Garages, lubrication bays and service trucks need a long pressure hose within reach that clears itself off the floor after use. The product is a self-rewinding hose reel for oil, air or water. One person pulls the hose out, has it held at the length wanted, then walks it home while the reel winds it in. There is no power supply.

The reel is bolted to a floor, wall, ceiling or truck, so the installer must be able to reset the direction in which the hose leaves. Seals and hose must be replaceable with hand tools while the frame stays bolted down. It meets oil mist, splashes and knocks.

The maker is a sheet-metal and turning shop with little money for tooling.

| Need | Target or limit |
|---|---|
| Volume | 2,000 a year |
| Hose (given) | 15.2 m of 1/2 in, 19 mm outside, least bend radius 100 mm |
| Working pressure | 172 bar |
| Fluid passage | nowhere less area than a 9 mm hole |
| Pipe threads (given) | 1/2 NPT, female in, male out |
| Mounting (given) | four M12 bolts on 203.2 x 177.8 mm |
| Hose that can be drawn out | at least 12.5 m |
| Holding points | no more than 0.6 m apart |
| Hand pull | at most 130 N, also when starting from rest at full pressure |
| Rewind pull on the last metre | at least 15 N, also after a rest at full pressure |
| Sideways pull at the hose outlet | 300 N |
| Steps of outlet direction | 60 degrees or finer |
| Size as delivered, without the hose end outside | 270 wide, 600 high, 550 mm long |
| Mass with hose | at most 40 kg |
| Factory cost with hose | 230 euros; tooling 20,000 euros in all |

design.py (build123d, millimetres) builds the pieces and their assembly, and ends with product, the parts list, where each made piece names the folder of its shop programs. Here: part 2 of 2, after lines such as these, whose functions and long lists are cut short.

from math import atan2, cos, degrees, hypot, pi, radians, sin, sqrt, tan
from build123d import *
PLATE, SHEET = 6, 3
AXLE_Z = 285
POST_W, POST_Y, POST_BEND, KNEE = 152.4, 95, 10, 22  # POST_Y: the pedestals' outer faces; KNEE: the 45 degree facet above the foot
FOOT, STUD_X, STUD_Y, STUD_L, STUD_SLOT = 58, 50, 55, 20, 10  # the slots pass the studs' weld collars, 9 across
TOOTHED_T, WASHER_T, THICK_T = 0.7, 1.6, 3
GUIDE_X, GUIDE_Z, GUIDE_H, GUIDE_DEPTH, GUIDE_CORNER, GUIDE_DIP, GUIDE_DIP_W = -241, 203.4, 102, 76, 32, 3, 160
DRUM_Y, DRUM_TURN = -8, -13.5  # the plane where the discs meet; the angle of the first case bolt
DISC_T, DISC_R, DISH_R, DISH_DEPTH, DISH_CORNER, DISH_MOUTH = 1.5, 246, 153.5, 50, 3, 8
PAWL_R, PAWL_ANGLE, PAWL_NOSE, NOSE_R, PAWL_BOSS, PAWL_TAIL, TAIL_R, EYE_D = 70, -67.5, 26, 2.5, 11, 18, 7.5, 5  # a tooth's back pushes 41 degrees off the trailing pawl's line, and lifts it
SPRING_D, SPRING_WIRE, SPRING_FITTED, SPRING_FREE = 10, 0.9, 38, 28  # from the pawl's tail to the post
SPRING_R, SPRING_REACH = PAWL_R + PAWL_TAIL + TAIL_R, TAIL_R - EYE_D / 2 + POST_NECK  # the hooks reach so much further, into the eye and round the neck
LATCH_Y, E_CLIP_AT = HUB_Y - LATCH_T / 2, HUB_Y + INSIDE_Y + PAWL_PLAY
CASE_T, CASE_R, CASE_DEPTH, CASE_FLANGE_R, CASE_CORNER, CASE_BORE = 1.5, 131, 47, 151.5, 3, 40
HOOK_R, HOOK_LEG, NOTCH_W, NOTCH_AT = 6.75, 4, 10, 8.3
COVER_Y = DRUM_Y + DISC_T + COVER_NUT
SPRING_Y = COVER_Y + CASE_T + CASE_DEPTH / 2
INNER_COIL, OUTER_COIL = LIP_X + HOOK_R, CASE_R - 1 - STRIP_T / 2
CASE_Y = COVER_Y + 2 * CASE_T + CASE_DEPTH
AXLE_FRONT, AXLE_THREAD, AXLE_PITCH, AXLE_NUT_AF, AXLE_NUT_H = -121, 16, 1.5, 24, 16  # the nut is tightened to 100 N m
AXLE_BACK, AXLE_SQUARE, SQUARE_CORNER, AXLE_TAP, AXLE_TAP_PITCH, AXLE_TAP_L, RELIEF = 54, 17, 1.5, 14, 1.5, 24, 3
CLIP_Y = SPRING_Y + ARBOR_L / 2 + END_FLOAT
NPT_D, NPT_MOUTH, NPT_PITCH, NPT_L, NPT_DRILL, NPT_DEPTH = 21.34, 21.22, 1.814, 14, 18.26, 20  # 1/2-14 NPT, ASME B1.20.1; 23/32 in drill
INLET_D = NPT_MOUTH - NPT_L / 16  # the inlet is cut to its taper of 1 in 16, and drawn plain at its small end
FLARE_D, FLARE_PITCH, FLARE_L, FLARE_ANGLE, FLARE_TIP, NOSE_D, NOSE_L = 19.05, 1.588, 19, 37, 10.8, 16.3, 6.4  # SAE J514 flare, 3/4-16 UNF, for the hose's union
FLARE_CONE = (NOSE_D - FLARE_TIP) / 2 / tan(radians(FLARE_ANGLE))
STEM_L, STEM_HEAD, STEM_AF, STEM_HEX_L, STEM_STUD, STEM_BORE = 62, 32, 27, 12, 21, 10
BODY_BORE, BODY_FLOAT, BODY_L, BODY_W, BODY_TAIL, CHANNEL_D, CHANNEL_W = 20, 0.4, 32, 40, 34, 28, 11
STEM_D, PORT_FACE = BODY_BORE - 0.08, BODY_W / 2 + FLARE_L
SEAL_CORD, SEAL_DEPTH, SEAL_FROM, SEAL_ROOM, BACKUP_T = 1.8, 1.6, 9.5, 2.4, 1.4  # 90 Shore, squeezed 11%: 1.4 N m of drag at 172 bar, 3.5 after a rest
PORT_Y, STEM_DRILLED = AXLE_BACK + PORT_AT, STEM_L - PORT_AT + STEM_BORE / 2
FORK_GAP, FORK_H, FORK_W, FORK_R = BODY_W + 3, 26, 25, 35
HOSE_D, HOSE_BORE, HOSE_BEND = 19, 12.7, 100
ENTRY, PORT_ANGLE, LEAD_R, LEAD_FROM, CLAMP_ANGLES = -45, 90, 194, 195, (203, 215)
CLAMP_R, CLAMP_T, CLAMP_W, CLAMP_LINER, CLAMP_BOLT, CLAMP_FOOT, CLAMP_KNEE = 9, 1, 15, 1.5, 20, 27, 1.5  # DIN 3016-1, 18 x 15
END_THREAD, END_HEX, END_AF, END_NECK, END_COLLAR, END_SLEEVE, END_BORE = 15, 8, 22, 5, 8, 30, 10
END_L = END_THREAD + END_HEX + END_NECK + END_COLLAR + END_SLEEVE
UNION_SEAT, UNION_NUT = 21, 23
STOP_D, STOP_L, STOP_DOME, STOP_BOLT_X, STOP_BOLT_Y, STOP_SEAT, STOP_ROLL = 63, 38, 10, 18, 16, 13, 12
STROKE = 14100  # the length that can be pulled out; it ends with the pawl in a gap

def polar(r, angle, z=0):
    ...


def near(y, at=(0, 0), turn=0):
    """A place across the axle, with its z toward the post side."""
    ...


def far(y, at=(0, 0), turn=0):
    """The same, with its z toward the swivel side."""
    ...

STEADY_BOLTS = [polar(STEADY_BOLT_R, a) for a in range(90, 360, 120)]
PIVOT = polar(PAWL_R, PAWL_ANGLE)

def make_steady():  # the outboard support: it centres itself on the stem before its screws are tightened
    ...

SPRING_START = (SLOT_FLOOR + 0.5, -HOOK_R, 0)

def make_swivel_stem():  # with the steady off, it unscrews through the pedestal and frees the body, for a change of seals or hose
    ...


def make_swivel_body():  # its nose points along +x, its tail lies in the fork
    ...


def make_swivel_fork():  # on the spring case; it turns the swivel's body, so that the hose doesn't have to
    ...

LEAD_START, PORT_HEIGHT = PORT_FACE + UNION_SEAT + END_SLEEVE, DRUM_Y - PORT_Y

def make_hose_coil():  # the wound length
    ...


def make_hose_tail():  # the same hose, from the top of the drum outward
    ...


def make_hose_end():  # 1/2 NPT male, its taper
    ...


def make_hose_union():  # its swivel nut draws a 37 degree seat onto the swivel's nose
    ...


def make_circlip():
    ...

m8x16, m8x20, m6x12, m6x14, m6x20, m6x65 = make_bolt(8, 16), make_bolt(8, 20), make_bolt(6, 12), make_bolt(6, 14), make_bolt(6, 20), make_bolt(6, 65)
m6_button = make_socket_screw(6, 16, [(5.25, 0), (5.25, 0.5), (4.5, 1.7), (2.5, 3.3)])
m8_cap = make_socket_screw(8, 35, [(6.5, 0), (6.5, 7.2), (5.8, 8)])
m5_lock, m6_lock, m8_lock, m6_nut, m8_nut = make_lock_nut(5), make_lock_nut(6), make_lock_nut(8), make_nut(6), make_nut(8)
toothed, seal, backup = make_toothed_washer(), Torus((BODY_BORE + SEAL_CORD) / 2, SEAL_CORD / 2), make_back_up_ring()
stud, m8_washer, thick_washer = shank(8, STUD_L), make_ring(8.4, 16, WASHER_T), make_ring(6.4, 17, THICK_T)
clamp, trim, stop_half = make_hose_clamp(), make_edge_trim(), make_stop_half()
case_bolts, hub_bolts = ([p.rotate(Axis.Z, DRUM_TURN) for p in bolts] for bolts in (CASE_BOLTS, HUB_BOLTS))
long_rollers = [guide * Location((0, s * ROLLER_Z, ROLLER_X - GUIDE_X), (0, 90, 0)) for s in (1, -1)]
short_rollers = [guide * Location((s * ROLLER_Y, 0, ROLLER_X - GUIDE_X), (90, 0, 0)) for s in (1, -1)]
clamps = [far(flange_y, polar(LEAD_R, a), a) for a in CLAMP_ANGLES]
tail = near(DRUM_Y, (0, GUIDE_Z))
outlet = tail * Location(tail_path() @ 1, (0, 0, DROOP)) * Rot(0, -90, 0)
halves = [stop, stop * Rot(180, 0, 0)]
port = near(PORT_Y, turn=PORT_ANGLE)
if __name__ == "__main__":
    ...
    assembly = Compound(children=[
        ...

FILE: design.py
        far(CASE_Y, polar(-FORK_R, PORT_ANGLE), PORT_ANGLE - 90) * make_swivel_fork(),  # Swivel fork-1
        *[far(COVER_Y + 2 * CASE_T, p) * m6x20 for p in case_bolts],  # Case bolt
        *[near(COVER_Y, p) * m6_nut for p in case_bolts],  # Cover nut
        *[near(DRUM_Y - DISC_T, p) * toothed for p in case_bolts],  # Toothed washer
        *[near(DRUM_Y - DISC_T - TOOTHED_T, p) * m6_nut for p in case_bolts],  # Case nut
        far(CLIP_Y) * make_circlip(),  # Circlip-1
        far(AXLE_BACK, turn=PORT_ANGLE) * make_swivel_stem(),  # Swivel stem-1
        far(POST_Y, turn=180) * make_steady(),  # Steady-1
        *[far(POST_Y + PLATE, p) * thick_washer for p in STEADY_BOLTS],  # Steady washer
        *[far(POST_Y + PLATE + THICK_T, p) * m6x14 for p in STEADY_BOLTS],  # Steady bolt
        *[far(PORT_Y + s * (SEAL_FROM + SEAL_ROOM - SEAL_CORD / 2)) * seal for s in (-1, 1)],  # Seal
        *[side(PORT_Y + s * (SEAL_FROM + SEAL_ROOM)) * backup for side, s in ((near, -1), (far, 1))],  # Back-up ring
        port * make_swivel_body(),  # Swivel body-1
        port * Location((LEAD_START - END_SLEEVE, 0, 0), (0, -90, 0)) * make_hose_union(),  # Hose union-1
        outlet * make_hose_end(),  # Hose end-1
        near(DRUM_Y) * make_hose_coil(),  # Hose coil-1
        tail * make_hose_tail(),  # Hose tail-1
        *[p * clamp for p in clamps],  # Hose clamp
        *[p * Location((-CLAMP_BOLT, 0, -DISC_T), (180, 0, 0)) * m6_button for p in clamps],  # Clamp screw
        *[p * Pos(-CLAMP_BOLT, 0, 2 * CLAMP_T + 0.1) * m6_lock for p in clamps],  # Clamp nut
        *[p * stop_half for p in halves],  # Stop half
        *[p * Pos(STOP_BOLT_X, STOP_BOLT_Y, STOP_SEAT) * m8_cap for p in halves],  # Stop screw
        *[p * Location((STOP_BOLT_X, -STOP_BOLT_Y, STOP_SEAT), (0, 0, 30)) * m8_nut for p in halves],  # Stop nut
    ])

    def made(name, material, finish, **more):
        return {name: {"folder": name.lower().replace(" ", "_").replace("-", "_"), "material": material, "finish": finish, **more}}

    def copies(name, count):
        return [f"{name}-{k + 1}" for k in range(count)]

    def thread(male, d, pitch, start, end, axis=Axis.Z):
        return {"male": male, "d": d, "pitch": pitch, "from": axis.direction * start, "to": axis.direction * end}

    def put(names, way, travel):
        return {"put": names, "from": way, "travel": travel}

    FRONT, BACK, ABOVE, REAR = (0, -1, 0), (0, 1, 0), (0, 0, 1), (1, 0, 0)
    rollers = dict(zip(copies("Long roller", 2) + copies("Short roller", 2), long_rollers + short_rollers))
    BLUE, ZINC, S235, S355, DC01, LEADED = "#0047c8 paint", "zinc steel", "mild steel S235", "structural steel S355", "steel DC01", "free-cutting steel 11SMnPb30"
    HOSE = {"bought": "wire-braid hose 1/2 in x 15.2 m, 172 bar", "material": "rubber NBR", "finish": "black rubber"}
    TOOTHED = {"bought": "external-tooth lock washer 1/4 in", "material": "steel", "finish": ZINC}
    tip = END_L - END_SLEEVE
    product = {
        "name": "Spring-return hose reel",
        "yearly": 2000,
        "pieces": {
            **made("Base", S355, BLUE), **made("Main pedestal", S355, BLUE), **made("Outboard pedestal", S355, BLUE),
            **made("Support hub", S235, BLUE), **made("Spring post", S235, BLUE), **made("Pawl post", S355, BLUE),
            **made("Near arm", S355, BLUE), **made("Far arm", S355, BLUE), **made("Roller bracket", S355, BLUE),
            **made("Guide plate", S355, ZINC), **made("Sub-plate", S355, BLUE),
            **made("Long roller", "acetal (POM)", "black plastic"), **made("Short roller", "acetal (POM)", "black plastic"),
            **made("Axle", "steel C45", ZINC, threads=[thread(False, AXLE_TAP, AXLE_TAP_PITCH, AXLE_BACK, AXLE_BACK - AXLE_TAP_L)]),
            **made("Bearing hub", "aluminium 6061-T6", "aluminium"), **made("Near disc", DC01, BLUE), **made("Far disc", DC01, BLUE),
            **made("Ratchet", "wear steel 450 HB", ZINC), **made("Pawl", "stainless steel 420", "stainless steel"),
            **made("Pawl spring", "stainless steel 304", "stainless steel"),
            **made("Spacer", "acetal (POM)", "black plastic"), **made("Arbor", LEADED, "blackened steel"),
            **made("Spring case", DC01, BLUE), **made("Case cover", DC01, BLUE), **made("Swivel fork", DC01, BLUE),
            **made("Swivel stem", "steel C45", "nickel", threads=[thread(True, AXLE_TAP, AXLE_TAP_PITCH, -RELIEF, -STEM_STUD), thread(False, INLET_D, NPT_PITCH, STEM_L, STEM_L - NPT_L)]),
            **made("Swivel body", "brass C360", "brass", threads=[thread(True, FLARE_D, FLARE_PITCH, PORT_FACE - NOSE_L, BODY_W / 2 + RELIEF, Axis.X)]),
            **made("Steady", S355, ZINC), **made("Stop half", "rubber NBR", "#303032 rubber"),
            "Hose coil": HOSE, "Hose tail": HOSE,  # one unbroken hose, cut in two where it leaves the drum
            "Edge trim": {"bought": "self-gripping edge trim for 1.5 mm sheet", "material": "rubber NBR", "finish": "black rubber"},
            # it reads: Pull in line with the outlet. Hold the hose until the stop is home. After a loose return, check the stop. Change a kinked hose.
            "Outlet label": {"bought": "printed self-adhesive aluminium label 34 x 90 x 0.5", "material": "aluminium", "finish": "#ffd400 paint"},
            # from a spring maker, in a keeper ring: slit, round-edged strip with annealed hooks, stress relieved and greased
            "Power spring": {"bought": "hose reel power spring 45 x 1.3 x 19.8 m, preset, 18 N m, 19 turns", "material": "spring steel", "finish": "blackened steel"},
            "Hose clamp": {"bought": "rubber-lined P-clip DIN 3016-1 18x15", "material": "steel", "finish": ZINC, "inside": "black rubber"},
            "Foot stud": {"bought": "weld stud ISO 13918 RD M8x20", "material": "steel", "finish": "steel", "threads": [thread(True, 8, 1.25, -2, -STUD_L)]},
            "Hose end": {"bought": "crimp hose end 1/2 in x 1/2 NPT male", "material": "steel", "finish": ZINC, "threads": [thread(True, NPT_D, NPT_PITCH, tip - END_THREAD, tip)]},

            "Hose union": {"bought": "crimp hose end 1/2 in x 3/4-16 JIC female swivel", "material": "steel", "finish": ZINC,
                           "threads": [thread(False, FLARE_D, FLARE_PITCH, UNION_SEAT + FLARE_CONE, END_COLLAR + END_NECK + UNION_NUT)]},
            "Axle nut": {"bought": "lock nut DIN 985 M16x1.5", "material": "steel", "finish": ZINC, "threads": [thread(False, AXLE_THREAD, AXLE_PITCH, 0, AXLE_NUT_H)]},
            "Steady washer": {"bought": "thick washer DIN 7349 6.4x17x3", "material": "steel", "finish": ZINC},
            "Key": {"bought": "parallel key DIN 6885 A 8x7x20", "material": "steel", "finish": "steel"},
            "Circlip": {"bought": "circlip DIN 471 25x1.2", "material": "spring steel", "finish": "blackened steel", "flexible": True},
            "Pawl clip": {"bought": "DIN6799 9"}, "Toothed washer": TOOTHED, "Far arm washer": TOOTHED,
            "Seal": {"bought": "ORING 20x1.8", "material": "rubber NBR"},
            "Back-up ring": {"bought": "scarf-cut PTFE back-up ring 20x23.2x1.4", "material": "PTFE", "finish": "white plastic", "flexible": True},
            "Bearing inner ring": {"bought": "BEARING 6005"}, "Bearing outer ring": {"bought": "BEARING 6005"},
            "Long pin": {"bought": "ISO2338 5x55"}, "Short pin": {"bought": "ISO2338 5x40"},

            **{name: {"bought": size, "finish": ZINC} for size, names in {
                "ISO4017 M6x12": ["Far arm bolt"], "ISO4017 M6x14": ["Steady bolt"], "ISO4017 M8x16": ["Bracket bolt"], "ISO4017 M8x20": ["Arm bolt"],
                "ISO4017 M6x20": ["Case bolt"], "ISO4017 M6x65": ["Hub bolt"], "ISO4762 M8x35": ["Stop screw"], "ISO7380 M6x16": ["Clamp screw"], "ISO7380 M5x20": ["Guide screw"],
                "ISO7040 M8": ["Arm nut", "Bracket nut", "Foot nut"], "ISO7040 M6": ["Hub nut", "Clamp nut"], "ISO7040 M5": ["Guide nut"],
                "ISO4032 M6": ["Cover nut", "Case nut"], "ISO4032 M8": ["Stop nut"],
                "ISO7089 M8": ["Foot washer"], "ISO7089 M16": ["Axle washer"]}.items() for name in names},
        },
        "bodies": {
            "frame": ["Base-1"],
            "drum": ["Bearing hub-1", "Near disc-1", "Far disc-1", "Ratchet-1", "Spring case-1", "Case cover-1", "Swivel fork-1", "Swivel body-1", "Hose union-1", "Hose coil-1",
                     *[c for name in ("Hub bolt", "Hub nut", "Case bolt", "Cover nut", "Toothed washer", "Case nut") for c in copies(name, 4)],
                     *[c for name in ("Bearing outer ring", "Seal", "Back-up ring", "Edge trim", "Hose clamp", "Clamp screw", "Clamp nut") for c in copies(name, 2)]],
            "pawl": ["Pawl-1"],
            "hose": ["Hose tail-1", "Hose end-1", *[c for name in ("Stop half", "Stop screw", "Stop nut") for c in copies(name, 2)]],
            **{name: [name] for name in rollers}},
        "joins": [
            *[[c, "Main pedestal-1", "weld"] for c in ("Base-1", "Support hub-1", "Pawl post-1", "Spring post-1")],  # MIG fillets
            *[[c, "Base-1", "weld"] for c in copies("Foot stud", 2)],  # by stud gun
            ["Swivel stem-1", "Axle-1", "glue"],  # medium thread locker, which a spanner undoes; tightened to 40 N m
            ["Swivel fork-1", "Spring case-1", "weld"],  # two spot welds
            ["Outlet label-1", "Roller bracket-1", "glue"],  # its own adhesive, on the cured coat
            *[[c, "Far disc-1", "clamp"] for c in copies("Edge trim", 2)],
            *[[c, "Bearing hub-1", "press"] for c in copies("Bearing outer ring", 2)],
            *[[c, "Hose coil-1", "clamp"] for c in copies("Hose clamp", 2)], *[[c, "Hose tail-1", "clamp"] for c in copies("Stop half", 2)],
            ["Hose union-1", "Hose coil-1", "crimp"], ["Hose end-1", "Hose tail-1", "crimp"]],
        "joints": [
            {"name": "wind", "type": "hinge", "on": "frame", "moves": "drum", "at": (0, DRUM_Y, AXLE_Z), "axis": (0, -1, 0)},  # the hose ends it after 12.5 turns
            {"name": "pull", "type": "slide", "on": "frame", "moves": "hose", "at": tail.position, "axis": (-1, 0, 0), "range": [0, STROKE]},
            # The spring centres the pawl in the gaps. Payout tips it to +54, and it props the drum at +42; rewind tips it to -54, where it trails.
            {"name": "latch", "type": "hinge", "on": "frame", "moves": "pawl", "at": near(LATCH_Y, PIVOT).position, "axis": (0, 1, 0), "range": [-58, 58]},
            *[{"name": name, "type": "hinge", "on": "frame", "moves": name, "at": p.position, "axis": p.z_axis.direction} for name, p in rollers.items()]],
        "stops": [{"joint": "pull", "at": 0, "between": ["Stop half-1", "Long roller-1"]}],
        "couples": [{"follows": "wind", "drive": "pull", "friction": True, "between": ["Hose coil-1", "Hose tail-1"]}],
        "followers": [{"joint": "latch", "between": ["Pawl-1", "Ratchet-1"], "toward": -1}],
        "springs": [
            {"copy": "Pawl spring-1", "from": ["pawl", near(LATCH_Y, polar(SPRING_R, PAWL_ANGLE)).position], "to": ["frame", near(LATCH_Y, polar(SPRING_R + SPRING_FITTED, PAWL_ANGLE)).position]},
            {"copy": "Power spring-1", "from": ["frame", near(SPRING_Y, (-SPRING_START[0], HOOK_R)).position], "to": ["drum", near(SPRING_Y, (-OUTER_COIL - 2 * HOOK_R, HOOK_LEG)).position]}],
        "cables": [{"d": HOSE_D, "finish": "black rubber", "through": [["frame", near(DRUM_Y, (2, GUIDE_Z)).position, (-1, 0, 0)], ["hose", near(DRUM_Y, (-2, GUIDE_Z)).position, (-1, 0, 0)]]}],  # the length paid out
        "order": [
            {"put": ["Base-1"]}, put(copies("Foot stud", 2), ABOVE, 20), put(["Main pedestal-1"], ABOVE, 30), put(["Support hub-1", "Pawl post-1", "Spring post-1"], BACK, 40),  # then coated
            put(["Pawl-1"], BACK, 20), put(["Pawl clip-1"], (-1, 0, 0), 20), put(["Pawl spring-1"], BACK, 20),
            put(copies("Arm bolt", 4), BACK, 60), put(["Near arm-1"], FRONT, 30), put(copies("Arm nut", 4), FRONT, 30),
            put(["Axle-1"], BACK, 80), put(["Axle washer-1"], FRONT, 30), put(["Axle nut-1"], FRONT, 30),
            {"group": "drum", "steps": [
                {"put": ["Bearing hub-1"]}, put(["Bearing inner ring-1", "Bearing outer ring-1"], FRONT, 20), put(["Bearing inner ring-2", "Bearing outer ring-2"], BACK, 20),
                put(["Near disc-1"], BACK, 70), put(["Far disc-1"], BACK, 20), put(copies("Hub bolt", 4), BACK, 130), put(["Ratchet-1"], FRONT, 20), put(copies("Hub nut", 4), FRONT, 20),
                put(copies("Edge trim", 2), BACK, 30)]},
            put(["@drum"], BACK, 180), put(["Spacer-1"], BACK, 70), put(["Key-1"], (1, 0, 0), 20),
            {"group": "cartridge", "steps": [
                {"put": ["Spring case-1"]}, put(["Swivel fork-1"], BACK, 20), put(["Arbor-1"], FRONT, 60), put(["Power spring-1"], FRONT, 60), put(["Case cover-1"], FRONT, 20),
                put(copies("Case bolt", 4), BACK, 70), put(copies("Cover nut", 4), FRONT, 25)]},
            put(["@cartridge"], BACK, 80), *[{"put": copies(name, 4), "path": [(0, -65, 0), (200, 0, 0)]} for name in ("Toothed washer", "Case nut")], put(["Circlip-1"], BACK, 20),
            put(["Outboard pedestal-1"], BACK, 90), put(copies("Foot washer", 2), ABOVE, 16), put(copies("Foot nut", 2), ABOVE, 16),
            put(["Far arm-1"], BACK, 30), put(copies("Far arm washer", 4), BACK, 20), put(copies("Far arm bolt", 4), BACK, 20),
            {"group": "guide", "steps": [
                {"put": ["Roller bracket-1"]}, put(["Guide plate-1"], REAR, 80),
                *[step for name, p in rollers.items() for step in (
                    {"group": name, "steps": [{"put": [name]}, put([name.replace("roller", "pin")], p.z_axis.direction, 60)]}, put(["@" + name], REAR, 80))],
                put(["Sub-plate-1"], REAR, 80), put(copies("Guide screw", 4), (-1, 0, 0), 25), put(copies("Guide nut", 4), REAR, 20),
                put(["Outlet label-1"], (-1, 0, 0), 20)]},
            put(["@guide"], (-1, 0, 0), 90), put(copies("Bracket bolt", 6)[:3], FRONT, 25), put(copies("Bracket bolt", 6)[3:], BACK, 25),
            put(copies("Bracket nut", 6)[:3], BACK, 13), put(copies("Bracket nut", 6)[3:], FRONT, 13),
            # The hose comes with its ends crimped on. It is led through guide and cutout, and its union is tightened on the loose body, clear of the frame
            {"group": "swivel", "steps": [{"put": ["Swivel body-1"]}, *[put([f"{name}-{k + 1}"], way, 20) for name in ("Back-up ring", "Seal") for k, way in enumerate((FRONT, BACK))],
                                          put(["Hose union-1"], port.x_axis.direction, 20)]},
            put(["@swivel"], port.x_axis.direction, 280), put(["Swivel stem-1"], BACK, 90),
            # With the drum propped level, the steady's screws draw the outboard pedestal along its slots; the foot nuts are tightened after them
            put(["Steady-1"], BACK, 30), put(copies("Steady washer", 3), BACK, 20), put(copies("Steady bolt", 3), BACK, 25),
            put(copies("Clamp screw", 2), FRONT, 20), put(copies("Hose clamp", 2), BACK, 20), put(copies("Clamp nut", 2), BACK, 15),
            {"put": ["Hose coil-1", "Hose tail-1"], "in_place": "wound"}, put(["Hose end-1"], outlet.z_axis.direction, 40),
            *[put([f"Stop half-{k + 1}"], p.z_axis.direction, 40) for k, p in enumerate(halves)],
            *[put([f"{name}-{k + 1}"], p.z_axis.direction, 45) for name in ("Stop nut", "Stop screw") for k, p in enumerate(halves)]],
        "show": [{"move": {"pull": 400}, "seconds": 1.8}, {"move": {"pull": 368}, "seconds": 1}, {"move": {"pull": 680}, "seconds": 1.2}, {"move": {"pull": 0}, "seconds": 2}],
        "spec": {"size": [None, 235, 538], "grams": 35000,
                 "mates": [["Swivel stem-1", "1/2 NPT"], ["Hose end-1", "1/2 NPT"]],
                 "loads": [{"in": "Swivel body-1", "bar": 172}, {"in": "Swivel stem-1", "bar": 172}, {"joint": "wind", "newton_metres": 18},
                           {"on": "Roller bracket-1", "newtons": 300, "way": FRONT}],
                 "flows": [{"of": "mineral oil", "bar": 172, "in": far(AXLE_BACK + STEM_L - 3).position, "out": (outlet * Pos(0, 0, tip - 3)).position, "bore": 9.5}]},
        "stands": False, "mounted": ["Base-1"],
    }
